We are a toy maker with our own toolroom and assembly line, and we sell under our own label.
For next season we need a remote control dancing toy robot: a small humanoid that moves, lights up and plays music.

1. Volume: 100,000 a year. Our line closes it up with ordinary screwdrivers. No screw head may show from the front.
2. Movement: it glides forward and back at 80 mm/s or more on fresh cells, turns on command, and shuffles its legs to the music, at least one full shuffle a second. Face and chest light up.
3. Floor: smooth indoor floors. It must not fall over when it stops or reverses at full speed.
4. Posing: a child turns the head at least 25 degrees each way, and swings each arm at least 90 degrees forward and 80 degrees back. Head and arms stay where they are left.
5. Commands: it obeys our present handset, which sends infrared at 38 kHz. The handset is not part of this job.
6. Power: 4.5 V from household cells that any shop sells, with an hour of play from a set. The cells can be reached only with a tool, and the fastener must stay on the toy's cover when it is open.
7. Size, standing with its arms down: at most 255 mm high, 200 mm wide and 105 mm deep. Mass with cells: at most 460 g.
8. Safety: ASTM F963. Head, arms and legs, feet included, must withstand a pull of 67 N and a twist of 0.45 N m without coming off or breaking. A blocked foot or wheel must not overheat anything.

**Design reasoning**

**What the brief asks of the machine**

The toy may weigh 460 g, so it presses on the floor with about 4.5 N at most. Moving it is easy; staying upright and surviving a child are harder. A 67 N pull is some fifteen times the toy's own weight, and it acts on long levers: 98 mm from hip to floor, and 79 mm from shoulder to fist. The abuse pull therefore sizes the joints.

**Two driven feet, and hips without motors**

A true walker needs a motor at each hip and ankle, plus balance sensing. A wheeled base with cranked legs needs a third motor for the shuffle. I put one motor in each foot and leave the hips free. Both feet forward is a glide. Feet driven against each other part the legs, and reversing them makes the shuffle. Once the legs reach their stops, the same drive turns the toy.

Free hips alone would let the body fall over. Each leg is therefore one long side of a parallelogram, with a black acetal link 15.5 mm behind it. Leg and link both measure 68 mm between pivots, so the sole stays parallel to the pelvis. A rocker in the pelvis joins the two legs, so one goes back as the other goes forward and the body stays midway.

The hips swing 12 degrees each way, which moves a foot 68 × sin 12° = 14 mm either side of the middle.

**Speed, gearing and not falling over**

A size 130 motor gives 0.55 mN m at 7,450 rpm behind its fuse and shunt. Lying across the foot, it spans about 37 mm from tail boss to shaft end and fits a foot about 44 mm wide. All shafts are then parallel and plain spur gears serve. Lengthwise it would need a bevel or worm stage.

Four stages of 8 to 24 teeth give 81:1. At 0.9 efficiency a stage, the axle gets 0.55 × 81 × 0.66 = 29 mN m at 92 rpm. On 20 mm tyres that is 96 mm/s and 2.9 N a foot. A 28 mm stroke takes 0.29 s, or 1.7 shuffles a second.

Three stages would give 289 mm/s. A sudden stop turns that speed into a rise of v²/2g = 4.3 mm. I estimate the centre of mass at 100 mm high and 15 mm ahead of the drive axle, so 1.1 mm of rise is enough to tip the toy backward. Gliding takes far less than 2.9 N a foot. With 80 mN m at stall, the unloaded axle reaches 92 × 80 / (80 − 29) = 144 rpm, or 151 mm/s, where a stop gives 1.2 mm and a full reversal 4.6 mm. A ramped skid under each heel, 13 mm behind the axle and 1.25 mm off the floor, raises the limit to about 2.6 mm, enough for the stop only. The controller therefore never reverses a glide at once: it stops the motors, waits half a second, and then drives them the other way. Each step changes the speed by 151 mm/s at most, which gives 1.2 mm again.

Stalled, the axle gives 80 mN m, or 8 N at the tyre against about 2 N of load on each foot, so the tyres slip first. If a hand blocks the wheel, the last gear's tooth carries 80/6 = 13 N. That gear is 3 mm wide; the other large gears are 2 mm.

**Hips that take a child's pull**

Each thigh carries a hollow hub, 14 mm across, which turns in an acetal block inside the pelvis. The motor's two wires pass through it, because a wire outside the joint could be gripped or pinched. The two-way plug measures 7.2 mm across its corners and passes the 8.4 mm bore.

A sideways pull at the sole bends the hub with 67 × 98 = 6,570 N mm. With a section modulus of about 232 mm³ that is 28 MPa, against about 45 for ABS. The legs are split into outer and inner halves, so the hub is one piece on the inner half. A front and rear split would cut it along its length.

Pulled fore and aft at the ankle, a leg swings until its lever meets a stop in the torso. If the body and the other leg are both held fast, the rocker takes the pull instead, with 67 × 68 / 19.5 = 234 N on its ball. Its neck, 4.1 by 4 mm and 2.5 mm from the ball's centre, sees 52 MPa. ABS would yield, so the rocker is acetal, which bears about 65.

If the body and one leg are held fast while the other is pulled, the rocker's post takes the force of both balls, 468 N about 10 mm above its root. With webs of 2.8 mm the root would see about 100 MPa. The hip block is hollow under the post and would give a steel core no hold, so the webs themselves are 4.4 mm thick, and the root sees about 60 MPa.

A pull at the toe, 42 mm from the ankle, loads the link with 67 × 42 / 15.5 = 182 N. A 5 mm post on the pelvis would then see about 53 MPa, more than ABS bears. The link's posts are 6 mm thick, and the one on the pelvis sees about 35. The link is cranked 10.3 mm to pass the knee. A bar of 4 by 6 mm would see 182 × 10.3 / 24 + 182 / 24 = 86 MPa there, more than acetal bears, so the link's middle is 6 mm thick and sees about 60.

**Shoulders and neck that hold a pose**

A ratchet would click between fixed poses and wear. I use a flanged stub with an O-ring of 1.5 mm cord, squeezed into 1.25 mm. An arm of about 22 g, with its weight about 35 mm from the shoulder's axis, needs only about 8 mN m to stay up. The arm swings 110 degrees forward and 92 back before it meets its shoulder pad.

The neck is a hollow stub with a 7 mm way for four wires. A lug stops the head at 30 degrees each way, so the wires can't be wound up. The test twist puts about 50 N on that lug.

**Cells, door and electrics**

The toy draws up to 0.8 A. At that drain I reckon on about 1 Ah from an alkaline AA cell and less than half of that from an AAA, so AAA cells would miss the hour. Three AA cells stand side by side in a well 44 mm wide, in the back of a 71 mm chest. The door hooks in at the top and closes with one M2.5 screw. The screw is waisted, and a thread in the door's lug keeps it there.

Each motor takes 0.25 A running and 0.58 A stalled. The controller reads a shunt and stops a stalled motor; a resettable fuse per motor backs it up. A 38 kHz receiver looks out through a dark dome on the belt. The speaker sits behind the head's grille, with one lamp at the visor and one on the board behind the chest lens.

**Materials and moulds for 100,000 a year**

At this volume injection moulding pays for its tools, and it gives bosses, bearings and ornament in one shot. The shells are ABS with 1.6 mm walls. Head, torso and arms are split front and rear and screwed from behind; legs and feet are screwed from the inner side. Most moulds are plain two-plate tools, which asks for draft on the long faces along the pull. Gears, wheels, link, rocker and hip block are acetal for low friction. The windows are polycarbonate and the tyres TPE. Shafts and pins are cut from steel wire, and the cell contacts are stamped.

Motors, speaker, receiver, switch, lamp, O-rings, plugs and 35 tapping screws are bought.

**Building and opening it**

Each gear train is laid in its tray, greased and covered, then closed between the foot halves. The leg halves close over the ankle pin. Board, switch, contacts and hip block go into the rear torso. The legs slide in from the sides, the arms are laid in, the plugs go on and the chest closes. The head closes next, over neck and ears; cells and door come last. Every lead to the board has a keyed plug, and the receiver's lead is long enough for the chest to lie open beside the back.

**Check against the brief**

- Assembly: met. Screwdrivers close every shell, and no screw head shows from the front.
- Glide: met by calculation, 96 mm/s under load on fresh cells. Shuffle: not shown, 1.7 a second before losses in reversing. To keep one a second, each reversal may cost about 0.2 s at most, which must be worked out and tested. Turning, the visor lamp and a speaker for the music are provided. The chest lamp, the rest of the board's circuit and the songs aren't in the model yet and must still be added.
- Stopping: to be tested, as the centre of mass is an estimate. Reversing: met by calculation with the controller's pause, 1.2 mm a step against 2.6, and to be tested for the same reason. The pause must still be written into the controller's program.
- Posing range: met, 30 degrees at the neck, 110 and 92 at the shoulder. Holding a pose: to be tested.
- Handset: to be tested. The receiver takes its 38 kHz signal. Its codes must still be read from one of your handsets and written into the controller's program, which the model doesn't hold.
- Supply: met, 4.5 V, tool access and a captive screw. One hour of play: to be tested.
- Size: met, 229 high, 178 wide and 92 deep. Mass: about 400 g by estimate, to be weighed.
- Pull of 67 N: open. The hub sees 28 MPa and the link's post on the pelvis about 35, against 45 for ABS. The link and the rocker's post have little to spare, about 60 MPa against 65. These sums leave out the parts' sharp corners, which must be rounded, or the sections thickened, and the stresses worked out again before release. All four are then to be tested, with the rocker, the hip block's wall under the rocker's post, the lever stops, the ankle, head and arms, and the twist.
- Blocked wheel: to be tested. The fuse holds just the running current, so it may trip early in a warm toy. It must give way to a fuse or an electronic cut-out that carries 0.25 A warm and still trips below the 0.58 A of a stall.
- The rest of ASTM F963: to be tested on the finished toy, including small parts, sound level, drops and materials.

I accept some trade-offs. The plain pivots leave a few millimetres of play at the head. The hips have no centring spring, so the controller finds the upright stance by timing from a stop. The gear case is closed but not sealed, so this is a toy for clean, smooth floors.

design.py (build123d, millimetres) builds the pieces and their assembly, and ends with product, the parts list, where each made piece names the folder of its shop programs. Its other words: bodies: what moves as one, the first standing still; joins: how the copies of a body hold; joints: a tree, each at 0 in the pose drawn; holds_by: the pair that keeps a setting, or hand, or load; stops: copies that meet at the end of a range; loops: pins that close a linkage; couples: gears, screws, belts and cables; rolls: how it runs on the floor; cables: drawn only; order: each copy with the way it comes from, and how far; show: about six seconds of the product at work; along: threaded on before the wire is fixed; yearly: how many are made in a year; spec: the ratings, loads, sizes and flows of such a product; drives: what moves each axis. Part 1 of 3:

FILE: design.py
"""Dance Robot 09: an infrared toy humanoid that glides and shuffles on two motorised feet.

+x is the robot's right, +y is forward. Each moulded half shell is built on its parting plane:
X across, Y up (the height above the floor), Z the way in which the cavity leaves it.
"""

import math
from bisect import bisect
from collections import namedtuple
from functools import cache
from itertools import accumulate

from build123d import *


# ---------------------------------------------------------------- sizes: mouldings and screws
WALL = 1.6
DRAFT = 1.5
BORE_DRAFT = 0.6
PLAY = 0.15  # a side, between mouldings that move on each other
FIT = 0.12  # on the diameter, in the pivots that keep the body upright
LINE_W, LINE_DEPTH = 0.8, 0.4
SCREW_D, SCREW_L, SHORT_SCREW_L = 2.3, 8, 6
PILOT_D, CLEAR_D, WELL_D, BOSS_D = 1.8, 2.5, 4.8, 4.6
WELL_WALL, SEAT_H, SPIGOT_H = 1.1, 2.6, 1.0  # the screw's head bears SEAT_H from the seam
STUD_D, STUD_HEAD_D, STUD_HEAD_H, TAB_T = 2.0, 3.4, 0.8, 2.0  # staked studs
RING_CORD, RING_GROOVE_W = 1.5, 2.0  # friction O-rings
FRONT, REAR = 0, 1
OUTER, INNER = 0, 1

# A form is rows of (place, from, to, depth of the first half, depth of the second half) and how full each half is.
Form = namedtuple("Form", "rows full across", defaults=[False])

# ---------------------------------------------------------------- sizes: head
SKULL = Form([(174, -8.5, 8.5, 17, 11.5), (180, -15, 15, 22, 16.6), (186, -18.8, 18.8, 27, 20.3), (193, -20.6, 20.6, 30, 23.2),
              (200, -21, 21, 31.5, 24.2), (207, -20.8, 20.8, 30, 23.4), (214, -18.5, 18.5, 24, 20)], (1.55, 2.25))
HELMET = Form([(199, -24.8, 24.8, 35, 28.8), (205, -24.8, 24.8, 33.3, 28.6), (211, -24.2, 24.2, 29.8, 26.8), (215, -22.2, 22.2, 26.4, 23.2),
               (219, -18.8, 18.8, 21.8, 18), (223, -13.4, 13.4, 15, 12), (225.8, -7.5, 7.5, 8.2, 6.5), (226.9, -2, 2, 2.2, 1.8)], (1.8, 2.1))
BRIM = ([(0, 202.6), (7, 204.6), (16.5, 207), (21.8, 208.5), (27, 214.6), (27, 235), (0, 235)],
        [(0, 211), (8, 210.6), (16.4, 205.6), (20, 204.6), (21.8, 208.5), (27, 214.6), (27, 235), (0, 235)])
LIP_H = 0.7
LIP = ([(0, 197), (30, 197), (30, 220), (22.4, 212.4), (19.6, 210), (7.6, 206.8), (0, 204.6)],
       [(0, 197), (30, 197), (30, 220), (22.4, 212.4), (20, 208.4), (16.4, 208.2), (8.4, 212.8), (0, 213.2)])
CREST_H = 2.0
CREST = ([(0, 204.2), (7.4, 206.9), (9.5, 213), (12.3, 223), (12.3, 234), (0, 234)], [(0, 214), (9.7, 213.6), (12.3, 223), (12.3, 234), (0, 234)])
STRIPE = ([(0, 213.3), (4.5, 214.5), (9, 224), (9, 233), (0, 233)], [(0, 217.7), (7.3, 217.5), (9, 224), (9, 233), (0, 233)])
VISOR = [(0, 188), (10.4, 191.2), (14.6, 198.2), (15.7, 205.7, 1.6), (7, 203.5), (0, 201.5)]
VISOR_FRAME = [(13.4, 195), (17, 196.6), (18.4, 209), (14, 209)]
JAW = [[(0, 187.2, 29.2), (10.9, 190.4, 21.4), (13, 190.4, 17)], [(0, 183.8, 30.2), (11.6, 187.4, 21.8), (13.6, 187.4, 17)],
       [(0, 178, 28), (11, 181.4, 19.6), (12.8, 181.4, 15)], [(0, 175.7, 23), (8.2, 178, 16.6), (10, 178.4, 13)]]
CHEEK = [[(15.4, 197.4, 17.6), (19.6, 198.4, 11)], [(12, 189.6, 20.2), (19, 189, 10.4)], [(11.6, 182.2, 16.6), (15.2, 182, 8)]]
HEAD_BASE_Z = 175.2
NECK_RANGE = 30  # each way
EAR_Z, EAR_X, EAR_D, EAR_STEM_D, EAR_BOSS_D = 196, 26, 16, 7, 26
GRILLE_Z, GRILLE_HOLE_D, GRILLE_RINGS = 197, 2.0, ((0, 1), (5.1, 8), (10.2, 12))  # (radius, holes)
HEAD_SCREW = (17.3, 212)
NAPE_CHANNEL = [(0, 177.6), (2.9, 177.6), (2.9, 212), (0, 212)]
NAPE_LINES = [[(2, 194), (10.6, 194), (14, 193.2), (19, 197)], [(2, 202.4), (10.6, 202), (13.4, 201.2), (18.6, 202.6)]]
LAMP_D = 3
SPEAKER_D, SPEAKER_Y, SPEAKER_RIM_T, CLAMP_Y, CLAMP_SCREW_X = 27, 15.5, 2, 5, 16.8  # behind the seam
VISOR_LEVEL, LENS_LEVEL, LENS_T = -0.15, 0.2, 1.8  # how far each window stands above its shell, and their thickness
VISOR_STUDS, VISOR_ROOTS, VISOR_TAB_Y, VISOR_RIM_Y = [(0, 208.2), (0, 183.4)], [(0, 200.1), (0, 190)], 21.2, 11.6
NECK_RING_BORE, NECK_BEARING_L, NECK_WAY_D, NECK_LUG_R, NECK_LUG_W = 11, 3.8, 7, 11.5, 5

# ---------------------------------------------------------------- sizes: torso
TRUNK = Form([(97, -30, 30, 21.5, 23.3), (112, -30.3, 30.3, 21.5, 23.3), (118, -29.3, 29.3, 21.2, 23.3), (124, -27.2, 27.2, 20.8, 23.6),
              (130, -28, 28, 21.5, 24.6), (136, -31.3, 31.3, 23.6, 25.7), (142, -34, 34, 25.4, 26.2), (150, -35.3, 35.3, 26.2, 26.4),
              (160, -35.3, 35.3, 25.7, 26.2), (168, -34.5, 34.5, 22.4, 23.8), (174, -33, 33, 16.5, 18.8), (178, -30.8, 30.8, 10, 11.5),
              (180, -27, 27, 3.5, 4)], (2.6, 2.9))
BIB = Form([(132, -30, 30, 26.5, 25), (141, -35, 35, 29.2, 27), (150, -37, 37, 29.2, 27.6), (160, -37.3, 37.3, 28.3, 27.5), (168, -36.5, 36.5, 25, 25.3),
            (174, -35, 35, 19.7, 20.7), (179, -32.5, 32.5, 12, 13), (182, -28, 28, 3.5, 4)], (2.6, 2.9))
BIB_BAND = ([(0, 136.4), (11, 137, 6), (22.5, 152, 9), (28.5, 172), (30.5, 186), (22.4, 186), (20.4, 177), (14.5, 169), (6.3, 162.8), (5.3, 165.3), (0, 165.3)],
            [(0, 160), (9, 160), (14, 153), (24, 164), (28.5, 172), (30.5, 186), (22.4, 186), (20.4, 177), (17, 168, 4), (9, 165.8), (0, 165.8)])
NECKBAND_H = 0.8
NECKBAND = ([(0, 160), (12, 160), (25, 172), (25, 184), (16, 184), (13.4, 172), (8.6, 166.4), (0, 166.4)],
            [(0, 161), (19, 161), (25, 172), (25, 184), (17.6, 184), (16.4, 174), (13.4, 169.4, 3), (7, 168.4), (0, 168.4)])
LEG_ARCH = [(0, 99), (13, 101.8), (22, 107.4), (33, 112), (45, 112), (45, 190), (0, 190)]
CROTCH_Z = 83.6
PELVIS = Form([(83.2, -5, 5, 9, 8), (84.2, -9, 9, 14, 12.5), (86.5, -16, 16, 17.5, 15.5), (90, -17.4, 17.4, 19.5, 18.5), (99, -17.6, 17.6, 21.6, 22.6),
               (110, -17.6, 17.6, 20, 21.8)], (5, 5))
BELT_H = 1.3
BELT = ([(0, 100.2), (10, 102), (22, 108.4), (33, 113), (36, 113), (36, 120.7), (30, 120.7), (21, 116.3), (12, 113.4), (0, 113.4)],
        [(0, 100.2), (10, 102), (22, 108.4), (33, 113), (36, 113), (36, 120.7), (30, 120.7), (24.9, 117.6), (24.9, 112.8), (0, 112.8)])
RIB_H = 0.9
RIB_BAND = ([(23, 143.1), (20.8, 138.8), (30, 134.7), (38, 134.7), (38, 139.2), (32, 139.2)],
            [(24.4, 142.2), (24.4, 137.4), (30, 134.7), (38, 134.7), (38, 139.2), (32, 139.2)])
BELLY_PLATE = [(0, 119), (6.8, 119), (7.2, 124), (10.4, 126.4), (10.4, 130.4), (6.6, 133), (0, 133)]
BELLY_DIMPLE_Z, BELLY_DIMPLE_D = 125.8, 2.4
HIP_PLATE = [(10, 111), (22, 114.6), (27, 118.6), (25.4, 123.2), (19.2, 121.6), (17.6, 118.4), (10, 116.6)]
BELLY_RIB = ([(8, 133.2), (19, 129), (36, 128.4), (36, 132.4), (20, 133), (8, 137.4)], [(24.6, 128.8), (36, 128.4), (36, 132.4), (24.6, 132.8)])
BUCKLE = [[(6.4, 120.4, 24.2), (8, 120.2, 23.2)], [(6, 114, 27.4), (11.8, 114, 23.2)], [(6.8, 107, 27.4), (11.2, 107, 23.4)],
          [(5.4, 96, 26.4), (9, 98.6, 23.2)], [(4.8, 89, 22.8), (7.2, 89.6, 20.8)], [(4.6, 84.8, 17.4), (6.1, 84.8, 16.6)]]
TAIL = [[(11.8, 113.1, 25)], [(10.6, 98.5, 24.4)], [(8, 90, 20.6)], [(5.8, 84.8, 15)]]
DOME, DOME_Y = [(0, 97), (3.8, 97.6, 2.4), (5.6, 108, 3), (4.8, 112.8, 2.2), (0, 112.8)], 29.2
LENS = [(0, 140.7), (11.5, 140.7, 7), (15.8, 154, 4), (17, 163.2), (14.4, 165.2), (6, 160.4, 5), (0, 160.4)]
BIB_ROOM = [(0, 138.6), (9.6, 139), (20.4, 153), (24, 166), (17, 168), (6.6, 161), (4.6, 161), (3.8, 163.6), (0, 163.6)]
NECK_VALLEY = [(0, 174.7), (11, 174.7), (17, 177.6), (21.6, 181.6), (21.6, 191), (0, 191)]
PAD = Form([(25, 147, 176, 12, 12), (33, 144.6, 177.6, 15.6, 15.6), (39, 144.2, 180.4, 18.6, 18.6), (45, 144.2, 182.2, 20, 20), (52, 145, 182.6, 19.4, 19.4),
            (58, 147, 181.6, 17.2, 17.2), (65, 151, 178, 12.5, 12.5)], (2.15, 2.15), True)
PAD_PLATE = [(29, 167.6), (43.2, 168.4), (45.2, 166.6), (54.6, 169.8), (66, 176.2), (66, 190), (29, 190)]
PAD_EDGE = [(57, 160), (57, 170), (63.6, 177.6), (63.6, 193)]
PAD_PLATE_LINE = [(35, 171.8), (45, 172.6), (52, 174.6), (57.4, 180.4)]
PAD_FLASH = [(29, 151), (33.4, 151.8), (42.4, 161.8), (42.4, 170), (29, 170)]
PAD_RIVET, PAD_RIVET_D = (44.4, 164.8), 2.2
PAD_CHAMFER = [(0, 11.4), (-2.4, 19), (-5, 24)]  # round the collar: (out along the axis, radius)
PAD_CAP = Form([(154, 38, 68.6, 17.4, 17.4), (162, 38, 69.4, 17.4, 17.4), (168, 38.5, 68.8, 16.4, 16.4), (173, 41, 66.4, 13.4, 13.4),
                (177, 45, 62.6, 8.4, 8.4), (179, 51, 57, 2.5, 2.5)], (2.3, 2.3))
PAD_BAND = [(52, 162), (57.6, 170.4), (64, 166.2), (75, 164), (75, 154), (52, 154)]
PAD_ARCH = [(56, 165.2, 2), (63, 159.8, 2), (76, 157.6)]
TORSO_SCREWS = [(39.5, 176), (-39.5, 176), (-29, 160.5), (29.3, 146.5), (27.2, 116.6), (-27.2, 116.6)]
DOOR_W, DOOR_Z0, DOOR_Z1, DOOR_LUG_D, DOOR_SCREW_Z, DOOR_NOTCH_Z = 47, 114, 170.4, 8.4, 110.3, 100.6
DOOR_PANEL = [(0, 133.6), (8, 134.4), (10, 152), (12.4, 158), (7.8, 165.4), (0, 165.4)]
DOOR_PANEL_FIELD = [(0, 137.4), (5.6, 137.8), (7.4, 153), (5.4, 157.6), (7, 161.4), (6, 163.4), (0, 163.4)]
DOOR_HEXAGON, DOOR_DIAMOND = (157.4, 3.4), (9.2, 158, 2.2)  # (z, radius), (x, z, radius)
DOOR_WING = [(11.2, 135), (16, 137), (14.4, 146), (11.6, 147.4)]
DOOR_LINES = [[(4, 115.5), (4, 121.5), (8, 123), (8, 128), (5.6, 130.6), (9, 132.4), (19, 131)]]
DOOR_FIELD_LINE = [(-6.4, 152), (-4.4, 152), (-3, 149.6), (3, 149.6), (4.4, 152), (6.4, 152)]
DOOR_TAB_X, DOOR_TAB_W, DOOR_TAB_T, DOOR_TAB_Y, DOOR_RIBS = 7.4, 4, 1.2, 17.9, (128, 156)
DOOR_SEAT_Y, DOOR_LUG_Y, DOOR_HEAD_Y = 19.6, 24.6, 21.2  # depths behind the seam
INSERT_D, INSERT_L, INSERT_Y = 3.5, 4, 16.4  # M2.5 heat-set insert
DOOR_SCREW_D, DOOR_PITCH, DOOR_SCREW_L, DOOR_THREAD_L, DOOR_WAIST_D = 2.5, 0.45, 8, 3, 1.8  # captive: it is wound through the tapped lug, which then keeps it by the waist
CELL_D, CELL_L, CELL_PITCH, WELL_FLOOR_Y, WELL_FLOOR_T, WELL_Z0 = 14.3, 50.3, 14.7, 4.4, 1.4, 115.2  # IEC LR6 (AA) cells
CONTACT_T, CONTACT_W, CONTACT_H, CONTACT_LUG_W, CONTACT_LUG_L, CONTACT_BEND_R = 0.4, 13.2, 11, 3.2, 5, 0.2
CONTACT_LUG_X, CONTACT_HOLE = 4.2, (-3.4, 1)  # the lug stands aside of the hip's lever; the wire's hole: place on the lug and diameter
SPRING_D, SPRING_WIRE, SPRING_L, SPRING_FREE_L = 5, 0.45, 3.2, 7.6  # 6 N on each cell
WELL_Z1, CELL_Y = WELL_Z0 + CELL_L + SPRING_L + 2 * CONTACT_T, WELL_FLOOR_Y + CELL_D / 2
CONTACTS = [(CELL_PITCH, 1, 1), (CELL_PITCH / 2, 0, 2), (-CELL_PITCH / 2, 1, 2), (-CELL_PITCH, 0, 1)]  # (middle, lower or upper end, cells)
SWITCH_FIELD = [(26, 151.6, 1), (32, 151.6, 1), (32, 170.6, 1), (28.6, 170.6, 1), (26, 163)]
SWITCH, SWITCH_RECESS, SWITCH_FLOOR_Y, SWITCH_TRAVEL = (29.4, 161.5), (7.6, 10.4), 17.2, 3
SLIDER, SLIDER_Y, SLIDER_FLANGE_Y = (3.4, 3.8), 20, SWITCH_FLOOR_Y - 1.5
SWITCH_EARS, SWITCH_Y, KNOB_W, KNOB_L = 15, 6.5, 1.6, 6
LENS_STUDS, LENS_ROOTS, LENS_TAB_Y = [(19.4, 154), (-19.4, 154)], [(13.8, 154), (-13.8, 154)], 18.6
DOME_STUDS, DOME_TAB_Y, RECEIVER_Z, RECEIVER_SUNK = [(8.6, 107), (-8.6, 107)], 16.6, 106, 2.4
RECEIVER_PITCH = 2.5  # its leads are OUT, GND and VCC from left to right, facing its eye with the leads down
BOARD_W, BOARD_H, BOARD_T, BOARD_CORNER_R, BOARD_Y, BOARD_Z = 44, 40, 1.6, 2, 3.5, 146
BOARD_HOLES, BOARD_RESTS = [(-18.5, 16.5), (18.5, -16.5)], [(18.5, 16.5), (-18.5, -16.5)]
SOCKETS = {"supply": (2, -17, 7), "left motor": (2, 10, -16), "right motor": (2, -10, -16), "receiver": (3, 0, -16), "head": (4, -7, 16)}  # JST PH: ways, place
PLUG_H, WIRE_D = 8, 0.9

# ---------------------------------------------------------------- sizes: arms
SHOULDER, SHOULDER_TILT = (48, 154.6), 30  # the middle of the collar's face, and how far the axis dips
SHOULDER_POSE, SHOULDER_RANGE = -4, (-92, 110)  # the range ends where the arm meets its pad
SHOULDER_RING_BORE, STUB_L, STUB_CORE_D, FLANGE_T = 12, 12, 8, 2
COLLAR_SEAT_L, TAIL_SEAT_L = 3.2, 3.6  # the stub's two bearings; the ring lies in the inner one, where the stub is bent least
COLLAR_D, COLLAR_L = 19.4, 8
UPPER_ARM = Form([(122, 49, 68, 12.6, 12.6), (129, 48, 68, 11.2, 12), (136, 47.6, 66.8, 9.4, 11), (143, 47, 63.4, 8.6, 10.2), (149, 45, 62.8, 9, 9.4),
                  (154, 44, 62.4, 9.2, 9.2), (158.4, 44.6, 60.8, 7.8, 7.8), (161.6, 47, 58, 4.8, 4.8), (162.8, 50.6, 54.6, 1.8, 1.8)], (2.1, 2.1))
FOREARM = Form([(90, 53, 86.4, 17.6, 17.6), (98, 51, 86.6, 18.2, 18.4), (106, 49, 85.6, 18.2, 18.8), (115, 47.2, 82.6, 17.2, 19), (124, 46.6, 78.4, 14.8, 18.4),
                (133, 46.8, 73, 11.6, 15.8), (140, 48.2, 68.6, 9, 13), (149, 52, 64.6, 5.6, 9.4)], (2.15, 2.3))
FOREARM_TOP = ([(40, 140), (48.6, 140), (49, 134.5), (54, 129, 3.4), (63.4, 129, 4), (64.4, 136.6), (62, 147.4), (95, 147.4)],
               [(40, 140), (48.6, 140), (58, 141), (62, 147.4), (95, 147.4)])
CUFF_H, CUFF_W, CUFF_Z, CUFF_TILT, CUFF_X = 1.3, 7.6, 96.8, 9, 69  # its lower edge passes (CUFF_X, CUFF_Z)
GUARD = ([(70, 102), (66.4, 111), (67.6, 118.6), (72.4, 120.2), (73, 124), (70.4, 129), (71.4, 134.8), (92, 134.8), (92, 123), (79.6, 123, 2), (77.4, 117, 3), (77.8, 102)],
         [(67.4, 101), (61.6, 108), (63.4, 115.8), (69.4, 117.4), (71, 123), (69.6, 129), (71.4, 134.8), (92, 134.8), (92, 123), (79.2, 123, 2), (76.2, 117, 3), (75.2, 102)])
ELBOW_PLATE = [(48.4, 133.4), (57, 135), (65.6, 139.6), (66, 127), (50, 127)]
FOREARM_LINE = [(53.4, 136), (56, 129), (63.6, 115)]
HAND = Form([(66, 74, 77.6, 3, 3), (67.6, 72, 81.4, 8, 8), (72, 71.2, 85, 12, 12), (79, 71.6, 87.4, 14.4, 14.2), (85, 67, 87.6, 15.2, 15),
             (91, 57.6, 86.6, 15.2, 15), (96, 56.6, 85.4, 15, 14.8), (103, 56.6, 83, 14.6, 14.4)], (2.7, 2.7))
THUMB = Form([(74, 65, 68, 8, 1.8), (75.6, 62.6, 69, 13.5, 2.6), (80, 59, 69.2, 16.4, 3.2), (86, 56.6, 69.4, 17.4, 3.8), (92, 56.2, 70, 16.8, 5),
              (100, 57.4, 72, 14, 6)], (2.7, 2.2))
THUMB_LINE = [(55, 83), (70, 84.6)]
THUMB_ROOM = Form([(76.4, 64.6, 66.8, 7), (78, 62.6, 67.2, 12), (81, 60.4, 67.5, 14.6), (86, 58.4, 67.7, 15.6), (92, 58, 68.4, 15), (100, 59.4, 70, 12)], (2.5,))
HAND_BAR = [(81, 85, 1.4), (80.4, 90, 1.4), (93, 92.4), (93, 87.2)]
KNUCKLES = [(0.5, [(68, 74.6), (92, 77.6), (92, 90), (77, 88), (68, 81.6)]),
            (1.0, [(64, 98), (66.4, 92.6), (72, 87.4), (73.6, 80.8, 1.5), (93, 82.6), (93, 101), (70, 100)])]  # (height, outline)
ARM_SCREWS = [(55.6, 144.4), (67, 100.4)]

# ---------------------------------------------------------------- sizes: legs and feet (X is forward here)
LEG_X, FOOT_X, HIP_Z, HIP_POSE = 30, 32.5, 98, 3
ANKLE_Z, SWING = 30, 12  # the hips swing so far each way
THIGH = Form([(76, -12.6, 14.8, 9.8, 11.2), (86, -13.8, 16.4, 10.6, 11.7), (96, -14, 17, 11.2, 11.7), (102, -12.6, 15.6, 9.6, 10.6), (106, -9.4, 12.4, 6.6, 7),
              (108, -4.5, 8, 3.6, 3.6), (108.6, -0.5, 4, 1.4, 1.4)], (2.7, 3.2))
KNEE_Z = 78.4
SHIN = Form([(9, -28, 25.6, 27.2, 21.8), (20, -27.6, 25, 27.2, 21.8), (30, -26.6, 23.2, 26, 21.6), (40, -24.4, 19.8, 23, 21), (50, -20.6, 16, 18.2, 19.4),
             (60, -16.4, 13.4, 13, 16.4), (68, -13.2, 12.6, 9.6, 12.6), (74, -12.4, 12.8, 8.9, 10.8), (83, -12, 13, 8.6, 10.2)], (2.25, 2.3))
HEM = ([(-33, 40), (-22.5, 39.8), (-7.6, 15.6), (-1, 13.4), (5.6, 15.6), (19.4, 36.8), (33, 37)],
       [(-33, 40), (-22.5, 39.8), (-5.4, 18.8), (-1, 18.4), (3.6, 18.8), (19.4, 36.8), (33, 37)])
HEM_BAND = [[(7.4, 12), (7.4, 34.6, 1), (17, 42.8), (30, 44.6), (30, 12)], [(-10.4, 12), (-10.6, 38.8, 1.5), (-20, 48.8), (-32, 49.6), (-32, 12)]]
HEM_RELIEF, HEM_RELIEF_W = 0.6, 2.5  # the outer hem is thinned inside along its slanted edges, which swing over the instep
HEM_VENTS = [(9.8, 33.2), (9.8, 31.4)]
CAPE = ([(-30, 57), (-16.4, 56, 2), (-10, 48, 4), (-7, 39), (5.4, 39), (8.6, 50, 4), (13, 55.4, 2), (30, 56), (30, 73), (-30, 73)],
        [(-30, 57), (-16.6, 56, 2), (-12, 46, 5), (9.6, 46, 5), (13.6, 55.4, 2), (30, 56), (30, 73), (-30, 73)])
FIN = [(-2.8, 69), (4.8, 69), (7.8, 39), (6.6, 8), (-8.6, 8), (-9.4, 39)]
INNER_FIN = [(-9, 33.6), (7, 33.6), (6.2, 8), (-8.2, 8)]
KNEE_BAND, KNEE_RIVET = [(-20, 66.4), (1.4, 69), (1.4, 77.6), (-20, 77.6)], (-10, 74.4)
CAPE_H, HEM_H, FIN_H = 0.6, 1.1, 1.5
FIN_DOTS = [(1, 62.6, 4.6), (0.8, 55.4, 5.6), (0.4, 47, 6.8)]  # (y, z, diameter)
LOUVRE_Y, LOUVRE_W, LOUVRE_Z, LOUVRE_PITCH, LOUVRES = -1, 8.4, 23.2, 2.7, 5
LOUVRE_FRAME = [(-4.6, 19.2), (2.6, 19.2), (4.4, 22), (4.8, 36.6, 2), (-6.8, 36.6, 2), (-6.4, 22)]
COG, COG_D, COG_TEETH, COG_H = (1.4, 73.6), 10, 10, (11.6, 14.6)
SHIN_PLATE = [[(19.6, 45.2, 7.2), (12, 46.6, 7.8)], [(23, 34, 9), (12, 34, 9.6)]]
CALF_PLATE = [[(-19.4, 52.6, 8.8), (-13, 53.4, 9.2)], [(-25.4, 37, 10), (-16, 37, 10.4)]]
KNEE_PLATE = [[(15.2, 77.4, 5.4), (6, 77.4, 6.2)], [(16, 67, 6.6), (6, 67, 7.6)], [(13, 64, 6.8), (6, 64, 7.7)]]
SHIN_GEM = [[(17.6, 67.4, 2.6), (11, 67.8, 3)], [(17.7, 61, 4), (11, 61, 4.4)], [(17, 52.6, 2.6), (11, 52.2, 3)]]
SHIN_WEDGE = [[(14.4, 65, 5.8), (8, 65, 6.9)], [(16.2, 54.4, 2.8), (11, 54.4, 3.6)]]
THIGH_SLEEVE = ([(-20, 76), (20, 76), (20, 85.8), (8.6, 86.2, 1), (8.2, 97.8, 1.5), (-3.8, 97.2, 1.5), (-4.6, 86.2, 1), (-20, 86.4)],
                [(-20, 76), (20, 76), (20, 85), (-20, 85)])
THIGH_LINE = ([(15.6, 89), (10.2, 89), (10, 99.6), (11, 102), (13.2, 102.8)], [(15.6, 89), (10.4, 89)])
LEG_SCREWS = [(14.6, 41.6), (-20.2, 46.4), (6.4, 88)]
LINK_Y, LINK_RISE, LINK_EYE_D, LINK_POST_D, LINK_X0, LINK_X1 = -15.5, 2, 9, 6, 22, 29.5
LINK_T, LINK_W, LINK_CRANK, LINK_PAD_T = 4, 6, 10.3, 2  # cranked forward to pass the knee, and thicker there by a pad on the outer face
LINK_NOTCH = [(-20, 86), (-8, 86), (-9.6, 95), (-9.6, 110), (-20, 110)]
PELVIS_X = 17.6
HUB_D, HUB_BORE, HUB_X0, HUB_X1 = 14, 8.4, 2.5, 25  # the thigh's hollow pivot; the motor's JST PH plug passes its bore
HUB_FIT = 0.22  # on the diameter; the body's weight keeps the hub on one side of it
THIGH_RIB_T, THIGH_RIB_Z = 1.8, 58  # from the hub down past the knee
LEVER_X, LEVER_T, LEVER_W, LEVER_H, LEVER_WINDOW_L = 11, 4, 11.8, 24.2, 5.6  # on the hub, inside the torso
LEVER_R, LEVER_LEAN = 19.5, 22.5  # from the hip to the rocker's balls; it leans forward so as to pass the seam as the leg slides in
LEVER_Y = LEVER_R * math.sin(math.radians(LEVER_LEAN))
LEVER_STOPS = ((2.4, 108, 113), (3.8, 113.8, 116.6))  # (width, from, to) in the front and the rear half
ROCKER_ARM, ROCKER_T, ROCKER_BALL_D, ROCKER_PIVOT_D = 13.4, 4, 6, 7
ROCKER_EDGE = [(2, 6.2), (9.6, 3.8), (10.9, 2.05), (ROCKER_ARM, 1.8)]  # (from the pivot, half width): as wide as the bending asks
BLOCK_D, BLOCK_X, BLOCK_WALL, BLOCK_WAY = 19.2, LEVER_X - PLAY, 2.2, (6, 90.2, 102)  # the wires' way: (width, from, to)
POST_X, POST_WEB_T = 5.4, 4.4  # the rocker's post on the hip block is a cross of four webs
POST_SHOULDER, POST_TOP = LEVER_R - ROCKER_T / 2 - 0.1, LEVER_R + ROCKER_T / 2
BLOCK_SCREWS, BLOCK_LUG_T, CRADLE_T = [(8.2, 110.2, 2.2), (-8.2, 110.2, 2.2), (0, 92.8, 9.6)], 3, 1.4  # (x, z, the boss's depth behind the seam)
ANKLE_PIN_D, ANKLE_PIN_L, ANKLE_BOSS_D, ANKLE_BOSS_X = 3, 42, 6.6, 17.4
FOOT = Form([(0, -40, 41.4, 20.4, 20.4), (5, -42, 42.4, 21.2, 21.2), (9, -42.6, 41.6, 21.3, 21.3), (15, -42, 38.4, 21.2, 21.2), (21, -39.4, 33, 20.2, 20.2),
             (26, -35.2, 27, 17.6, 17.6), (30, -29, 20.4, 13.8, 13.8), (33, -19, 10, 7, 7)], ((3.4, 2.7), (3.4, 2.7)))
SOLE_Z = 2
SOLE = [(-49, 15.6), (-35.6, SOLE_Z), (39, SOLE_Z), (48, 6), (48, 32.4), (-49, 32.4)]
SKID, SKID_W = [(-38.2, 5), (-35, 1.25), (-33.4, 1.25), (-33.1, 5)], 5  # a ramp under the heel: it catches the robot before it tips back
FOOT_BAND_H = 0.6
FOOT_BAND = [(-50, -3), (50, -3), (50, 18.6), (26.4, 18.6), (23, 15.8), (-26.6, 15.4), (-36.4, 26.4), (-50, 27)]
SOLE_RIM, SOLE_NOTCH = [(5, -3), (50, -3), (50, 6.6), (5, 6)], [(-30, 1), (-27, 1), (-23.4, 5.6), (-25.4, 6.2)]
FOOT_LINES = [[(2, 12), (3.5, 10), (24, 10.8), (27, 13.4), (39.6, 13)], [(-41.6, 21), (-25, 7.4)]]
INSTEP_LINES = [[(-23.4, 17.6), (-20.4, 19.4), (-9, 20)], [(8, 20.6), (16, 19.6), (22, 18)]]
FOOT_SCREWS = [(35.4, 12.2), (-34.2, 22.4)]
TOWER, TOWER_W = [(-19.8, 24), (-19.8, 35.4), (-17.2, 37.6), (3, 37.6), (6, 34.6), (6, 24)], (6, 12.1)  # the ankle, inside the shin

# ---------------------------------------------------------------- sizes: the drive in each foot
MODULE, PINION_TEETH, WHEEL_TEETH, SHIFT, BACKLASH = 0.5, 8, 24, 0.4, 0.1
STAGE, CENTRES = WHEEL_TEETH // PINION_TEETH, MODULE * (PINION_TEETH + WHEEL_TEETH) / 2
GEAR_W, PINION_W, MOTOR_PINION_W, LONG_GEAR_L = 2, 2.6, 3.5, 12
OUTPUT_GEAR_W, WIDE_PINION_W = 3, 3.5  # the last stage bears the stalled motor
SHAFT_D, RUNNING_BORE, PRESS_BORE, SHORT_SHAFT_L, LONG_SHAFT_L, AXLE_L, IDLER_AXLE_L = 2, 2.15, 1.95, 8, 18.5, 26, 30
TYRE_D, RIM_D, TYRE_W, TYRE_X, TYRE_ROOM = 20, 16.4, 4.8, 5.3, 0.6
WHEEL_HUB_D, WHEEL_X0, WHEEL_X1, AXLE_COLLAR_D = 4.4, 3.2, 10.3, 2.8  # gear and wheels are pressed home against the axle's collar; the hubs' ends set its float
GATE_RELIEF_D, GATE_RELIEF_L = 3.6, 0.4  # round the axle's bearings: room for the gate's stub on each wheel's hub
TYRE_STRETCH = 0.5  # the tyre is drawn as moulded; on its rim it is 0.4 larger
IDLER_D, IDLER_W, IDLER_X, IDLER_Y, IDLER_HUB_D, IDLER_HUB_GAP = 10, 4, 4.5, 30, 3.9, 0.8
AXLE_Y, AXLE_Z = -20.5, TYRE_D / 2
GEAR_YS = [AXLE_Y + k * CENTRES for k in (3, 2, 1)]
MOTOR_Y, MOTOR_FACE_X = AXLE_Y + 4 * CENTRES, 8.7
MOTOR_D, MOTOR_FLATS, MOTOR_L, MOTOR_NOSE_D, MOTOR_TAIL_D, MOTOR_SHAFT_L = 20, 15, 25, 6, 10, 9.5  # the standard size 130 motor (FA-130)
GEAR_XS, OUTPUT_GEAR_X = [14.9, 12.5, 2.7], 0.2  # each one's face toward +x
PINION_SET, SHAFT_WAY_D = 7, 3  # the pinion is pressed to a stop, this far from the motor's face; the shaft's end runs free in the case's wall
PINION_X = MOTOR_FACE_X + PINION_SET
CASE_WALL, CASE_X, CASE_REAR_X, CASE_STEP_Y, CASE_H = 1.15, 17.6, 11.6, -12.6, 8.75
CASE_PEGS, CASE_PEG_D, CASE_PEG_X = (-27.5, 25.5), 2.6, 15
CASE_SCREWS, CASE_LUG_T, CASE_SPIGOT_D, LEAD_IN = [(0, 25.4), (-14.4, -15.4)], 2.4, 3.7, 0.3


# ---------------------------------------------------------------- shapes that the mouldings are built from
def lean(degrees):
    return math.tan(math.radians(degrees))


def evenly(rows, count):
    """Rows at even steps, on curves that pass through the given ones and never overshoot them."""
    steps = [math.hypot(b[0] - a[0], max(abs(q - p) for p, q in zip(a[1:], b[1:]))) for a, b in zip(rows, rows[1:])]
    rates = [[(q - p) / h for p, q in zip(a, b)] for a, b, h in zip(rows, rows[1:], steps)]
    slopes = [rates[0], *([2 * p * q / (p + q) if p * q > 0 else 0 for p, q in zip(a, b)] for a, b in zip(rates, rates[1:])), rates[-1]]
    starts, out = [0, *accumulate(steps)], []
    for i in range(count):
        s = starts[-1] * i / (count - 1)
        k = min(bisect(starts, s), len(steps)) - 1
        t, h = (s - starts[k]) / steps[k], steps[k]
        out.append([(1 + 2 * t) * (1 - t) ** 2 * a + t * (1 - t) ** 2 * h * p + t * t * (3 - 2 * t) * b + t * t * (t - 1) * h * q
                    for a, b, p, q in zip(rows[k], rows[k + 1], slopes[k], slopes[k + 1])])
    return out


def arch(place, a, b, depth, full, spans):
    """Points over a superellipse from a to b, which leans in from the parting for draft."""
    fine, half = [], (b - a) / 2
    for k in range(201):
        across, rise = -math.cos(k * math.pi / 200), math.sin(k * math.pi / 200) * (k < 200)
        power = 2 / (full[across > 0] if isinstance(full, tuple) else full)
        rise **= power
        fine.append(Vector(a + half + (half - min(lean(2) * depth, half / 2) * rise) * math.copysign(abs(across) ** power, across), place, depth * rise))
    run = [0, *accumulate(math.hypot((q.X - p.X) / half, (q.Z - p.Z) / depth) for p, q in zip(fine, fine[1:]))]
    spots = [(bisect(run, s := run[-1] * k / spans) - 1, s) for k in range(1, spans)]
    return [fine[0], *(fine[i] + (fine[i + 1] - fine[i]) * ((s - run[i]) / (run[i + 1] - run[i])) for i, s in spots), fine[-1]]


def body(form, side, grow=0.0):
    """One half of a sculpted form, standing on the parting plane; grow moves its surface out, or in for the room."""
    return lofted(tuple(form.rows), form.full[side], form.across, side, round(grow, 3))


@cache
def lofted(rows, full, across, side, grow, count=14, spans=10):
    grid = [arch(r[0], r[1], r[2], r[3 + side], full, spans) for r in evenly(rows, count)]
    curves = []
    for i, row in enumerate(grid):
        points, outs, end = [], [], i in (0, count - 1)
        for j, p in enumerate(row):
            over = Vector(0, 0, 1 if j == 0 else -1) if j in (0, spans) else (row[j + 1] - p).normalized() + (p - row[j - 1]).normalized()
            outs.append(over.cross(grid[min(i + 1, count - 1)][j] - grid[max(i - 1, 0)][j]).normalized())
            points.append(p + outs[-1] * grow)
        if end:
            points = [Vector(p.X, sum(q.Y for q in points) / len(points), p.Z) for p in points]
            outs = [Vector(o.X, 0, 0) for o in outs]
        ways = [(Vector(0, 0, 1) - outs[0] * lean(2)) * (points[1] - points[0]).length, (outs[-1] * lean(2) - Vector(0, 0, 1)) * (points[-1] - points[-2]).length]
        if across:
            points, ways = ([Vector(p.Y, p.X, p.Z) for p in ps] for ps in (points, ways))
        curves.append(Edge.make_spline(points, ways, parameters=list(range(spans + 1)), scale=False))
    surface = Shell.make_loft([Wire([c]) for c in curves]).face()
    edges = surface.edges().sort_by(lambda e: (e @ 0.5).Z)
    chords = [Edge.make_line(e @ 0, e @ 1) for e in edges[2:]]
    solid = Solid(Shell([surface, Face(Wire([*edges[:2], *chords])), *(Face(Wire([e, c])) for e, c in zip(edges[2:], chords))]))
    return solid.fix()


def whole(half):
    """An outline that is the same left and right, from its right half, which begins and ends on the centre line."""
    low, high = ([half[k]] * (half[k][1] != half[n][1]) for k, n in ((0, 1), (-1, -2)))
    return low + half[1:-1] + high + both(half[1:-1])[1]


def both(outline):
    """An outline and its mirror image."""
    return [outline, [(-p[0], *p[1:]) for p in reversed(outline)]]


def inset(outline, by):
    """The outline moved inward. A third number at a corner is how far back from it the corner is rounded."""
    corners = [Vector(p[0], p[1]) for p in outline]
    turn = math.copysign(1, sum(a.X * b.Y - b.X * a.Y for a, b in zip(corners, corners[1:] + corners[:1])))
    out = []
    for k, p in enumerate(corners):
        a, b = (Vector(-d.Y, d.X).normalized() * turn for d in (p - corners[k - 1], corners[(k + 1) % len(corners)] - p))
        q = p + (a + b) * (by / (1 + a.dot(b)))
        out.append((q.X, q.Y, *outline[k][2:]))
    return out


def sides_of(outline, z):
    corners, edges, ends = [Vector(p[0], p[1], z) for p in outline], [], []
    backs = [p[2] if len(p) > 2 else 0 for p in outline]
    for k, p in enumerate(corners):
        sides = [(corners[n] - p, backs[n]) for n in (k - 1, (k + 1) % len(corners))]
        ends.append([p + d * min(backs[k] / d.length, 0.96 * backs[k] / (backs[k] + other or 1)) for d, other in sides])
    for k, p in enumerate(corners):
        if len(outline[k]) > 2:
            edges.append(Edge.make_bezier(ends[k][0], p, ends[k][1]))
        edges.append(Edge.make_line(ends[k][1], ends[(k + 1) % len(corners)][0]))
    return edges


def wire(outline, z):
    return Wire(sides_of(outline, z))


def prism(outline, z0, z1, draft=DRAFT, at=None):
    """An outline drawn from z0 to z1, true to size at one height. Positive draft narrows it upward."""
    at = z0 if at is None else at
    return Solid.make_loft([wire(inset(outline, (z - at) * lean(draft)), z) for z in (z0, z1)], ruled=True)


def rect(x0, x1, y0, y1):
    return [(x0, y0), (x1, y0), (x1, y1), (x0, y1)]


def polygon(x, y, r, sides, start=0):
    return [(x + r * math.cos(a), y + r * math.sin(a)) for a in (math.radians(start + 360 * k / sides) for k in range(sides))]


def strip(line, width):
    """The outline of a band along a line."""
    sides, points = ([], []), [Vector(*p) for p in line]
    for k, p in enumerate(points):
        ways = [d.normalized() for d in (p - points[max(k - 1, 0)], points[min(k + 1, len(points) - 1)] - p) if d.length]
        a, b = (Vector(-d.Y, d.X) for d in (ways[0], ways[-1]))
        for edge, s in zip(sides, (1, -1)):
            edge.append(tuple(p + (a + b) * (s * width / 2 / (1 + a.dot(b))))[:2])
    return sides[0] + sides[1][::-1]


def peg(at, d, z0, z1, draft=BORE_DRAFT):
    """A round pin, d across at z0. Positive draft narrows it toward z1."""
    plane = Plane((*at, z0), (1, 0, 0), (0, 0, math.copysign(1, z1 - z0)))
    h = abs(z1 - z0)
    return Solid.make_cone(d / 2, d / 2 - h * lean(draft), h, plane) if draft else Solid.make_cylinder(d / 2, h, plane)


def turned(profile, at, angle, half=True):
    """A body of revolution about a line in the parting plane; profile is (distance along the line, radius)."""
    points = [(profile[0][0], 0)] * bool(profile[0][1]) + list(profile) + [(profile[-1][0], 0)] * bool(profile[-1][1])
    face = Face(wire([(*along(at, angle, *p[:2]), *p[2:]) for p in points], 0))
    return Solid.revolve(face, 180 if half else 360, Axis((*at, 0), (*along((0, 0), angle, 1, 0), 0)))


def along(at, angle, ahead, aside):
    c, s = math.cos(math.radians(angle)), math.sin(math.radians(angle))
    return at[0] + ahead * c - aside * s, at[1] + ahead * s + aside * c


def seat(d, x0, x1, y):
    """Half of a bore that lies across, in the parting plane."""
    return turned([(x0, d / 2), (x1, d / 2)], (0, y), 0)


def rib(outline, lead_in, draft=BORE_DRAFT):
    """A rib from the parting plane to the wall, with a lead-in along its top."""
    return Solid.make_loft([wire(inset(outline, by), z) for by, z in ((2 * lead_in, -2 * lead_in), (0, 2 * lead_in), (-30 * lean(draft), 30))], ruled=True)


def facets(grid, base, draft=2.0, paired=False, shrink=0.0):
    """A faceted plate of armour through rows of corners, with sides that run down to base; shrink gives the room behind it."""
    if paired:
        grid = [[(-x, y, z) for x, y, z in row[::-1] if x] + row for row in grid]
    low, high = ([f(p[k] for row in grid for p in row) for k in (0, 1)] for f in (min, max))
    grid = [[Vector(*(p[k] - shrink * (2 * p[k] - low[k] - high[k]) / (high[k] - low[k]) for k in (0, 1)), p[2] - shrink * 1.15) for p in row] for row in grid]
    rim = grid[0][:-1] + [row[-1] for row in grid[:-1]] + grid[-1][:0:-1] + [row[0] for row in grid[:0:-1]]
    foot = [Vector(*inset([(q.X, q.Y) for q in rim], (base - p.Z) * lean(draft))[k], base) for k, p in enumerate(rim)]
    quads = [(a[k], a[k + 1], b[k], b[k + 1]) for a, b in zip(grid, grid[1:]) for k in range(len(a) - 1)]
    quads += [(rim[k - 1], rim[k], foot[k - 1], foot[k]) for k in range(len(rim))]
    faces = [Face.make_surface_from_curves(Edge.make_line(a, b), Edge.make_line(c, d)) for a, b, c, d in quads]
    return Solid(Shell([*faces, Face(Wire.make_polygon(foot))])).fix()


def within(solid, *outlines, at=0.0, draft=DRAFT):
    """What lies inside the outlines, with draft on the cut faces."""
    stencil = Solid.make_box(400, 400, 41, Plane((-200, -100, -1))).cut(*(prism(o, -2, 41, draft, at) for o in outlines))
    return solid.cut(stencil)


def relief(form, side, height, *outlines, at=0.0, draft=DRAFT):
    """Raised panels that follow a form."""
    return within(body(form, side, height), *outlines, at=at, draft=draft)


def engraving(form, side, level, *outlines, draft=0.0):
    """What is cut away to sink the outlines down to that level above a form."""
    return Compound([prism(o, 0.5, 40, -draft, at=14) for o in outlines]).cut(body(form, side, level))


def bevelled(form, side, outline, lower, upper):
    """An outline drawn through a form, with sides that slope between two rings; each is (how far inside the outline, how far above the form)."""
    slope, rings = math.copysign(0.3, upper[0] - lower[0]), [[], [], [], []]
    for edges in zip(*(sides_of(inset(outline, by), 0) for by in (lower[0] - slope, lower[0], upper[0], upper[0] + slope))):
        count, rows = max(round(edges[1].length / 1.5), 3), []
        for k in range(count + 1):
            foot, low, high, top = (edge @ (k / count) for edge in edges)
            low, high = (p + Vector(0, 0, depth_at(body(form, side, level), (p.X, p.Y))) for p, level in ((low, lower[1]), (high, upper[1])))
            past = (high - low) * min(0.4, 0.2 / abs(upper[0] - lower[0]))
            rows.append((foot + Vector(0, 0, -9), low - past, high + past, top + Vector(0, 0, 44)))
        for ring, points in zip(rings, zip(*rows)):
            ring.append(Edge.make_spline(points, parameters=list(range(count + 1))))
    sides = [Face.make_surface_from_curves(a, b) for below, above in zip(rings, rings[1:]) for a, b in zip(below, above)]
    return Solid(Shell([*sides, Face(Wire(rings[0])), Face(Wire(rings[-1]))])).fix()


def panel(form, side, height, *outlines, on=0.0, run=None):
    """Raised panels with bevelled edges, which stand on the form or on a level above it."""
    return [body(form, side, height) & bevelled(form, side, o, (0, on), (run or height - on, height)) for o in outlines]


def recess(form, side, level, *outlines, on=0.0):
    """What is cut away to sink the outlines to that level, with bevelled edges."""
    return [bevelled(form, side, o, (on - level, level), (0, on)).split(Plane.XY.offset(0.5)).cut(body(form, side, level)) for o in outlines]


def pair(solid):
    return [solid, solid.mirror(Plane.YZ)]


def around(at, w, h):
    return rect(at[0] - w / 2, at[0] + w / 2, at[1] - h / 2, at[1] + h / 2)


def depth_at(solid, at):
    """How high a solid stands there; beside it, a place below the parting."""
    return max((p.Z for p, _ in solid.find_intersection_points(Axis((*at, -5), (0, 0, 1)))), default=-2)


# A half shell: its skin, the room in it, and the features of each side of the mould.
# inside: bosses and ribs that stand in the room; posts: what reaches past the parting; pins: holes and notches that the core forms;
# outside: windows, wells and recesses that the cavity forms.
Half = namedtuple("Half", "skin hollow posts pins outside")


def half_shell(skin, room, inside=(), posts=(), pins=(), outside=(), wells=(), pilots=()):
    """Adds the screw bosses: wells for the heads on one half, pilot bosses with a locating spigot on the other."""
    inside, posts, pins, outside = list(inside), list(posts), list(pins), list(outside)
    for at in wells:
        inside.append(peg(at, WELL_D + 2 * WELL_WALL, -1, 40, -BORE_DRAFT))
        pins.append(peg(at, BOSS_D + 0.15, -0.5, SPIGOT_H, DRAFT))
        outside += [peg(at, WELL_D, SEAT_H, 40, -BORE_DRAFT), peg(at, CLEAR_D, 0.5, SEAT_H + 0.5, -BORE_DRAFT)]
    for at in pilots:
        inside.append(peg(at, BOSS_D, -1, 40, -BORE_DRAFT))
        posts.append(peg(at, BOSS_D - 0.1, 0.2, -SPIGOT_H, DRAFT))
        deep = min(min(depth_at(skin, along(at, a, 1.6, 0)) for a in (0, 90, 180, 270)) - 1.3, 15)
        pins.append(peg(at, PILOT_D + 0.05, -SPIGOT_H - 0.5, round(deep, 1)))
    return Half(skin, room.cut(*inside) if inside else room, posts, pins, outside)

def moulding(half):
    with BuildPart() as shell:
        add(half.skin)
        add(half.hollow, mode=Mode.SUBTRACT)
        if half.posts:
            add(half.posts)
        for tools in (half.pins, half.outside):
            if tools:
                add(tools, mode=Mode.SUBTRACT)
    return shell.part


def mirrored(part):
    with BuildPart() as other:
        add(part)
        mirror(about=Plane.YZ, mode=Mode.REPLACE)
    return other.part


def shoulders_for(studs, y):
    return [peg(at, STUD_D + 2, y + TAB_T, 40, -DRAFT) for at in studs]


def studs_for(studs, y, staked):
    """Studs through the tabs of a lens: straight as moulded, with a head once staked."""
    proud = STUD_HEAD_H * (STUD_HEAD_D / STUD_D) ** 2
    if staked:
        return [s for at in studs for s in (peg(at, STUD_D, y + TAB_T + 0.5, y - 0.5, 0), peg(at, STUD_HEAD_D, y, y - STUD_HEAD_H, 0))]
    return [peg(at, STUD_D, y + TAB_T + 0.5, y - proud, 0) for at in studs]


def journal(ring_bore, length, start=0.0):
    """A stub that turns in a split bore of that length, with a groove for its friction ring: profile and bore."""
    root, bore = ring_bore / 2 + RING_CORD / 12, ring_bore / 2 + RING_CORD * 11 / 12
    r, a, b = bore - PLAY, start + (length - RING_GROOVE_W) / 2, start + (length + RING_GROOVE_W) / 2
    return [(a, r), (a + 0.03, root), (b - 0.03, root), (b, r)], bore


def flange(bore, length):
    """The profile of the flange that keeps a stub in a bore of that length."""
    end = length + PLAY
    return [(end, bore - PLAY), (end + 0.03, bore + 1.3), (end + FLANGE_T - 0.3, bore + 1.3), (end + FLANGE_T, bore + 1)]


# ---------------------------------------------------------------- head
def ear_boss(less=0.0):
    r, x = EAR_BOSS_D / 2 - less, EAR_X - less
    return pair(turned([(13 + less, r + 1), (x - 2.4, r - 0.6, 2.4), (x - 0.15, EAR_D / 2 + 0.6 - less), (x, 0)], (0, EAR_Z), 0))


def head_skin(side):
    with BuildPart() as skin:
        add(within(body(SKULL, side), rect(-30, 30, HEAD_BASE_Z, 240), draft=BORE_DRAFT))
        if side == REAR:
            add(recess(SKULL, side, -0.5, whole(NAPE_CHANNEL)), mode=Mode.SUBTRACT)
            add(engraving(SKULL, side, -LINE_DEPTH, *(o for line in NAPE_LINES for o in both(strip(line, LINE_W)))), mode=Mode.SUBTRACT)
        else:
            add(panel(SKULL, side, 0.9, *both(VISOR_FRAME)))
        add(within(body(HELMET, side).fuse(*panel(HELMET, side, LIP_H, whole(LIP[side]))), whole(BRIM[side])))
        add(panel(HELMET, side, CREST_H, inset(whole(CREST[side]), -0.4), run=1.2))
        add(engraving(HELMET, side, CREST_H - LINE_DEPTH, whole(STRIPE[side])), mode=Mode.SUBTRACT)
        add(ear_boss())
        if side == FRONT:
            add(facets(JAW, 5, 1, paired=True))
            add(pair(facets(CHEEK, 3)))
    return skin.part


def head_room(side):
    with BuildPart() as room:
        add(within(body(SKULL, side, -WALL), rect(-30, 30, HEAD_BASE_Z + WALL, 240), draft=BORE_DRAFT))
        add(within(body(HELMET, side, -WALL), inset(whole(BRIM[side]), WALL)))
        add(relief(HELMET, side, CREST_H - WALL - 0.2, inset(whole(CREST[side]), WALL + 0.4)))
        add(ear_boss(WALL))
        if side == FRONT:
            add(facets(JAW, 4, 1, paired=True, shrink=WALL + 0.2))
    return room.part


@cache
def head_half(side, staked=True):
    bore, top = journal(NECK_RING_BORE, NECK_BEARING_L)[1], HEAD_BASE_Z + NECK_BEARING_L
    inside = [prism(rect(-10.4, 10.4, HEAD_BASE_Z - 2, top - 0.05), -1, 30, -BORE_DRAFT)]
    pins = [turned([(HEAD_BASE_Z - 1, bore), (top + 0.2, bore)], (0, 0), 90), *pair(seat(EAR_STEM_D + 0.1, EAR_X - 3, EAR_X + 1, EAR_Z))]
    screws = [HEAD_SCREW, (-HEAD_SCREW[0], HEAD_SCREW[1])]
    if side == FRONT:
        stop = along((0, 0), -NECK_RANGE, NECK_LUG_W / 2, NECK_LUG_R)[0] + 0.1
        inside += [*pair(prism(rect(stop, stop + 1.6, top - 1, top + FLANGE_T + 0.3), 7.6, 30, -BORE_DRAFT)), *shoulders_for(VISOR_STUDS, VISOR_TAB_Y)]
        window = prism(whole(VISOR), 9, 40, -1, at=20).cut(body(SKULL, side, -WALL - 1.2))
        return half_shell(head_skin(side), head_room(side), inside, studs_for(VISOR_STUDS, VISOR_TAB_Y, staked), pins, [window], pilots=screws)
    centre = (0, GRILLE_Z)
    ring = peg(centre, SPEAKER_D + 2.6, SPEAKER_Y - SPEAKER_RIM_T, 30, -DRAFT)
    inside.append(ring.cut(peg(centre, SPEAKER_D + 0.3, SPEAKER_Y - 3, SPEAKER_Y, DRAFT), peg(centre, SPEAKER_D - 2.4, SPEAKER_Y - 1, 31, DRAFT)))
    for x in (CLAMP_SCREW_X, -CLAMP_SCREW_X):
        inside.append(peg((x, GRILLE_Z), BOSS_D, CLAMP_Y, 30, -BORE_DRAFT))
        pins.append(peg((x, GRILLE_Z), PILOT_D, CLAMP_Y - 0.5, CLAMP_Y + SCREW_L - WALL + 0.7, BORE_DRAFT))
    inside += pair(prism(strip([HEAD_SCREW, along(HEAD_SCREW, 250, 5.4, 0)], 5.6), 7, 30, -BORE_DRAFT))
    holes = [peg(along(centre, 90 + 360 * k / count, r, 0), GRILLE_HOLE_D, 17, 27, -BORE_DRAFT) for r, count in GRILLE_RINGS for k in range(count)]
    return half_shell(head_skin(side), head_room(side), inside, (), pins, holes, wells=screws)


def make_head_front(staked=True):
    return moulding(head_half(FRONT, staked))


def make_head_rear():
    return moulding(head_half(REAR))


def tab_outline(stud, root, width=5):
    """A tab from root, under the rim of a lens, out past its stud."""
    way = (Vector(*stud) - Vector(*root)).normalized()
    return strip([root, tuple(Vector(*stud) + way * 2.4)[:2]], width)


def lens_edge(outline):
    return inset(whole(outline), 0.3)


def lens(form, outline, level, studs, roots, tab_y, rims=()):
    """A tinted window, dimpled inside to spread the light, with a tab for each stud."""
    edge = lens_edge(outline)
    field = Face(wire(inset(edge, 1.9), 0))
    spots = [(3 * k + 1.5 * (n % 2), outline[0][1] + 2.6 * n) for n in range(10) for k in range(-5, 6)]
    dimples = [peg(at, 2, 5, 40, 0) for at in spots if field.is_inside((*at, 0)) and all(math.dist(at, root) > 4 for root in roots)]
    with BuildPart() as window:
        add(body(form, FRONT, level))
        add(body(form, FRONT, level - LENS_T), mode=Mode.SUBTRACT)
        add(Compound(dimples) & body(form, FRONT, level - LENS_T + 0.3), mode=Mode.SUBTRACT)
        for riser in (*rims, *(prism(tab_outline(stud, root), tab_y, 40, -BORE_DRAFT) for stud, root in zip(studs, roots))):
            add(riser & body(form, FRONT, level - LENS_T / 2))
        add(prism(edge, 5, 40, BORE_DRAFT, at=20), mode=Mode.INTERSECT)
        for stud, root in zip(studs, roots):
            add(prism(inset(tab_outline(stud, root), 0.2), tab_y, tab_y + TAB_T, 0))
            add(peg(stud, STUD_D + 0.15, tab_y - 1, tab_y + TAB_T + 0.1, 0), mode=Mode.SUBTRACT)
    return window.part


def make_visor():
    rims = pair(prism(strip([VISOR[2], (VISOR[3][0] + 0.2, VISOR[3][1] + 1.4)], 3.4), VISOR_RIM_Y, 40, -DRAFT))
    return lens(SKULL, VISOR, VISOR_LEVEL, VISOR_STUDS, VISOR_ROOTS, VISOR_TAB_Y, rims)


def make_ear_disc():
    r, stem, wall = EAR_D / 2, EAR_STEM_D / 2, WALL + PLAY
    with BuildPart() as disc:
        with BuildSketch(Plane.XZ):
            with BuildLine():
                Polyline((r - 0.1, 1.1), (r, 0.1), (stem, 0), (stem, -wall), (stem + 1.6, -wall - 0.05), (stem + 1.6, -wall - 1.2), (stem - 1.3, -wall - 1.2),
                         (stem - 1.4, 0.4), (0, 0.4), (0, 2.4))
                ThreePointArc((0, 2.4), (3, 2.3), (5.6, 2))
                Polyline((5.6, 2), (5.8, 1.6), (6.4, 1.6), (6.6, 1.8))
                Line((6.6, 1.8), (r - 0.1, 1.1))
            make_face()
        revolve(axis=Axis.Z)
    return disc.part


def make_speaker_clamp():
    """Presses on the speaker's rim and holds the visor's lamp.."""
    with BuildPart() as clamp:
        with BuildSketch():
            SlotCenterToCenter(2 * CLAMP_SCREW_X, 5.4)
        extrude(amount=-WALL)
        with BuildSketch():
            with GridLocations(SPEAKER_D - 2.6, 1, 2, 1):
                Rectangle(1.6, 4.6)
        extrude(amount=SPEAKER_Y - SPEAKER_RIM_T - CLAMP_Y, taper=1)
        with GridLocations(2 * CLAMP_SCREW_X, 1, 2, 1):
            Hole(CLEAR_D / 2)
        Hole(LAMP_D / 2 + 0.05)
    return clamp.part


# ---------------------------------------------------------------- torso
def collar(ahead, aside):
    """A place measured from the middle of the collar's face: out along the shoulder's axis, and up across it."""
    return along(SHOULDER, -SHOULDER_TILT, ahead, aside)


def pad_outline():
    """The shoulder pad, cut off at the collar's face and arched over the arm."""
    return [(15, collar(0, -16)[1]), collar(0, -16), collar(0, 10.4), *PAD_ARCH, (PAD_ARCH[-1][0], 192), (15, 192)]


@cache
def pad_skin():
    with BuildPart() as skin:
        add(body(PAD, FRONT))
        add(panel(PAD, FRONT, 0.8, PAD_FLASH))
        add(panel(PAD, FRONT, 1.1, PAD_PLATE))
        add(engraving(PAD, FRONT, 1.1 - LINE_DEPTH, strip(PAD_PLATE_LINE, LINE_W)), mode=Mode.SUBTRACT)
        add(peg(PAD_RIVET, PAD_RIVET_D + 0.4, 10, 30, DRAFT) & body(PAD, FRONT, 0.6))
        add(prism(PAD_EDGE + [(80, 193), (80, 160)], -1, 30, -DRAFT, at=0), mode=Mode.SUBTRACT)
        add(body(PAD_CAP, FRONT))
        add(panel(PAD_CAP, FRONT, 1.0, PAD_BAND))
        add(prism([collar(*p) for p in ((1, -20), (1, 10), (-0.4, 9.6), (-3, 5), (-3, -20))], -1, 30, -DRAFT).cut(
            turned([(2, PAD_CHAMFER[0][1] - 6), *PAD_CHAMFER], SHOULDER, -SHOULDER_TILT, False)), mode=Mode.SUBTRACT)
    return within(skin.part, pad_outline())


@cache
def pad_room():
    with BuildPart() as room:
        add(body(PAD, FRONT, -WALL))
        add(prism(inset(PAD_EDGE + [(80, 193), (80, 160)], -WALL), -1, 30, -DRAFT, at=0), mode=Mode.SUBTRACT)
        add(body(PAD_CAP, FRONT, -WALL))
    return within(room.part, inset(pad_outline(), WALL))


def neck():
    groove, bore = journal(NECK_RING_BORE, NECK_BEARING_L)
    top = flange(bore, NECK_BEARING_L)
    return turned([(-1.6, top[1][1]), (-PLAY - 0.03, top[1][1]), (-PLAY, bore - PLAY), *groove, *top, (top[-1][0] + 0.15, 0)], (0, HEAD_BASE_Z), 90)


def link_post():
    """The hip link's post, with a shoulder, on the side of the pelvis."""
    with BuildPart() as post:
        with BuildSketch(Plane.XY.offset(-LINK_Y)):
            r, y = LINK_POST_D / 2, HIP_Z + LINK_RISE
            Polygon((13, y), (LINK_X1, y), (LINK_X1, y + r - 0.5), (LINK_X1 - 0.6, y + r), (LINK_X0 - 0.2, y + r + (LINK_X1 - LINK_X0) * lean(BORE_DRAFT)),
                    (LINK_X0 - 0.2, y + r + 0.9), (13, y + r + 1), align=None)
        revolve(axis=Axis((0, y, -LINK_Y), (1, 0, 0)))
    return post.part
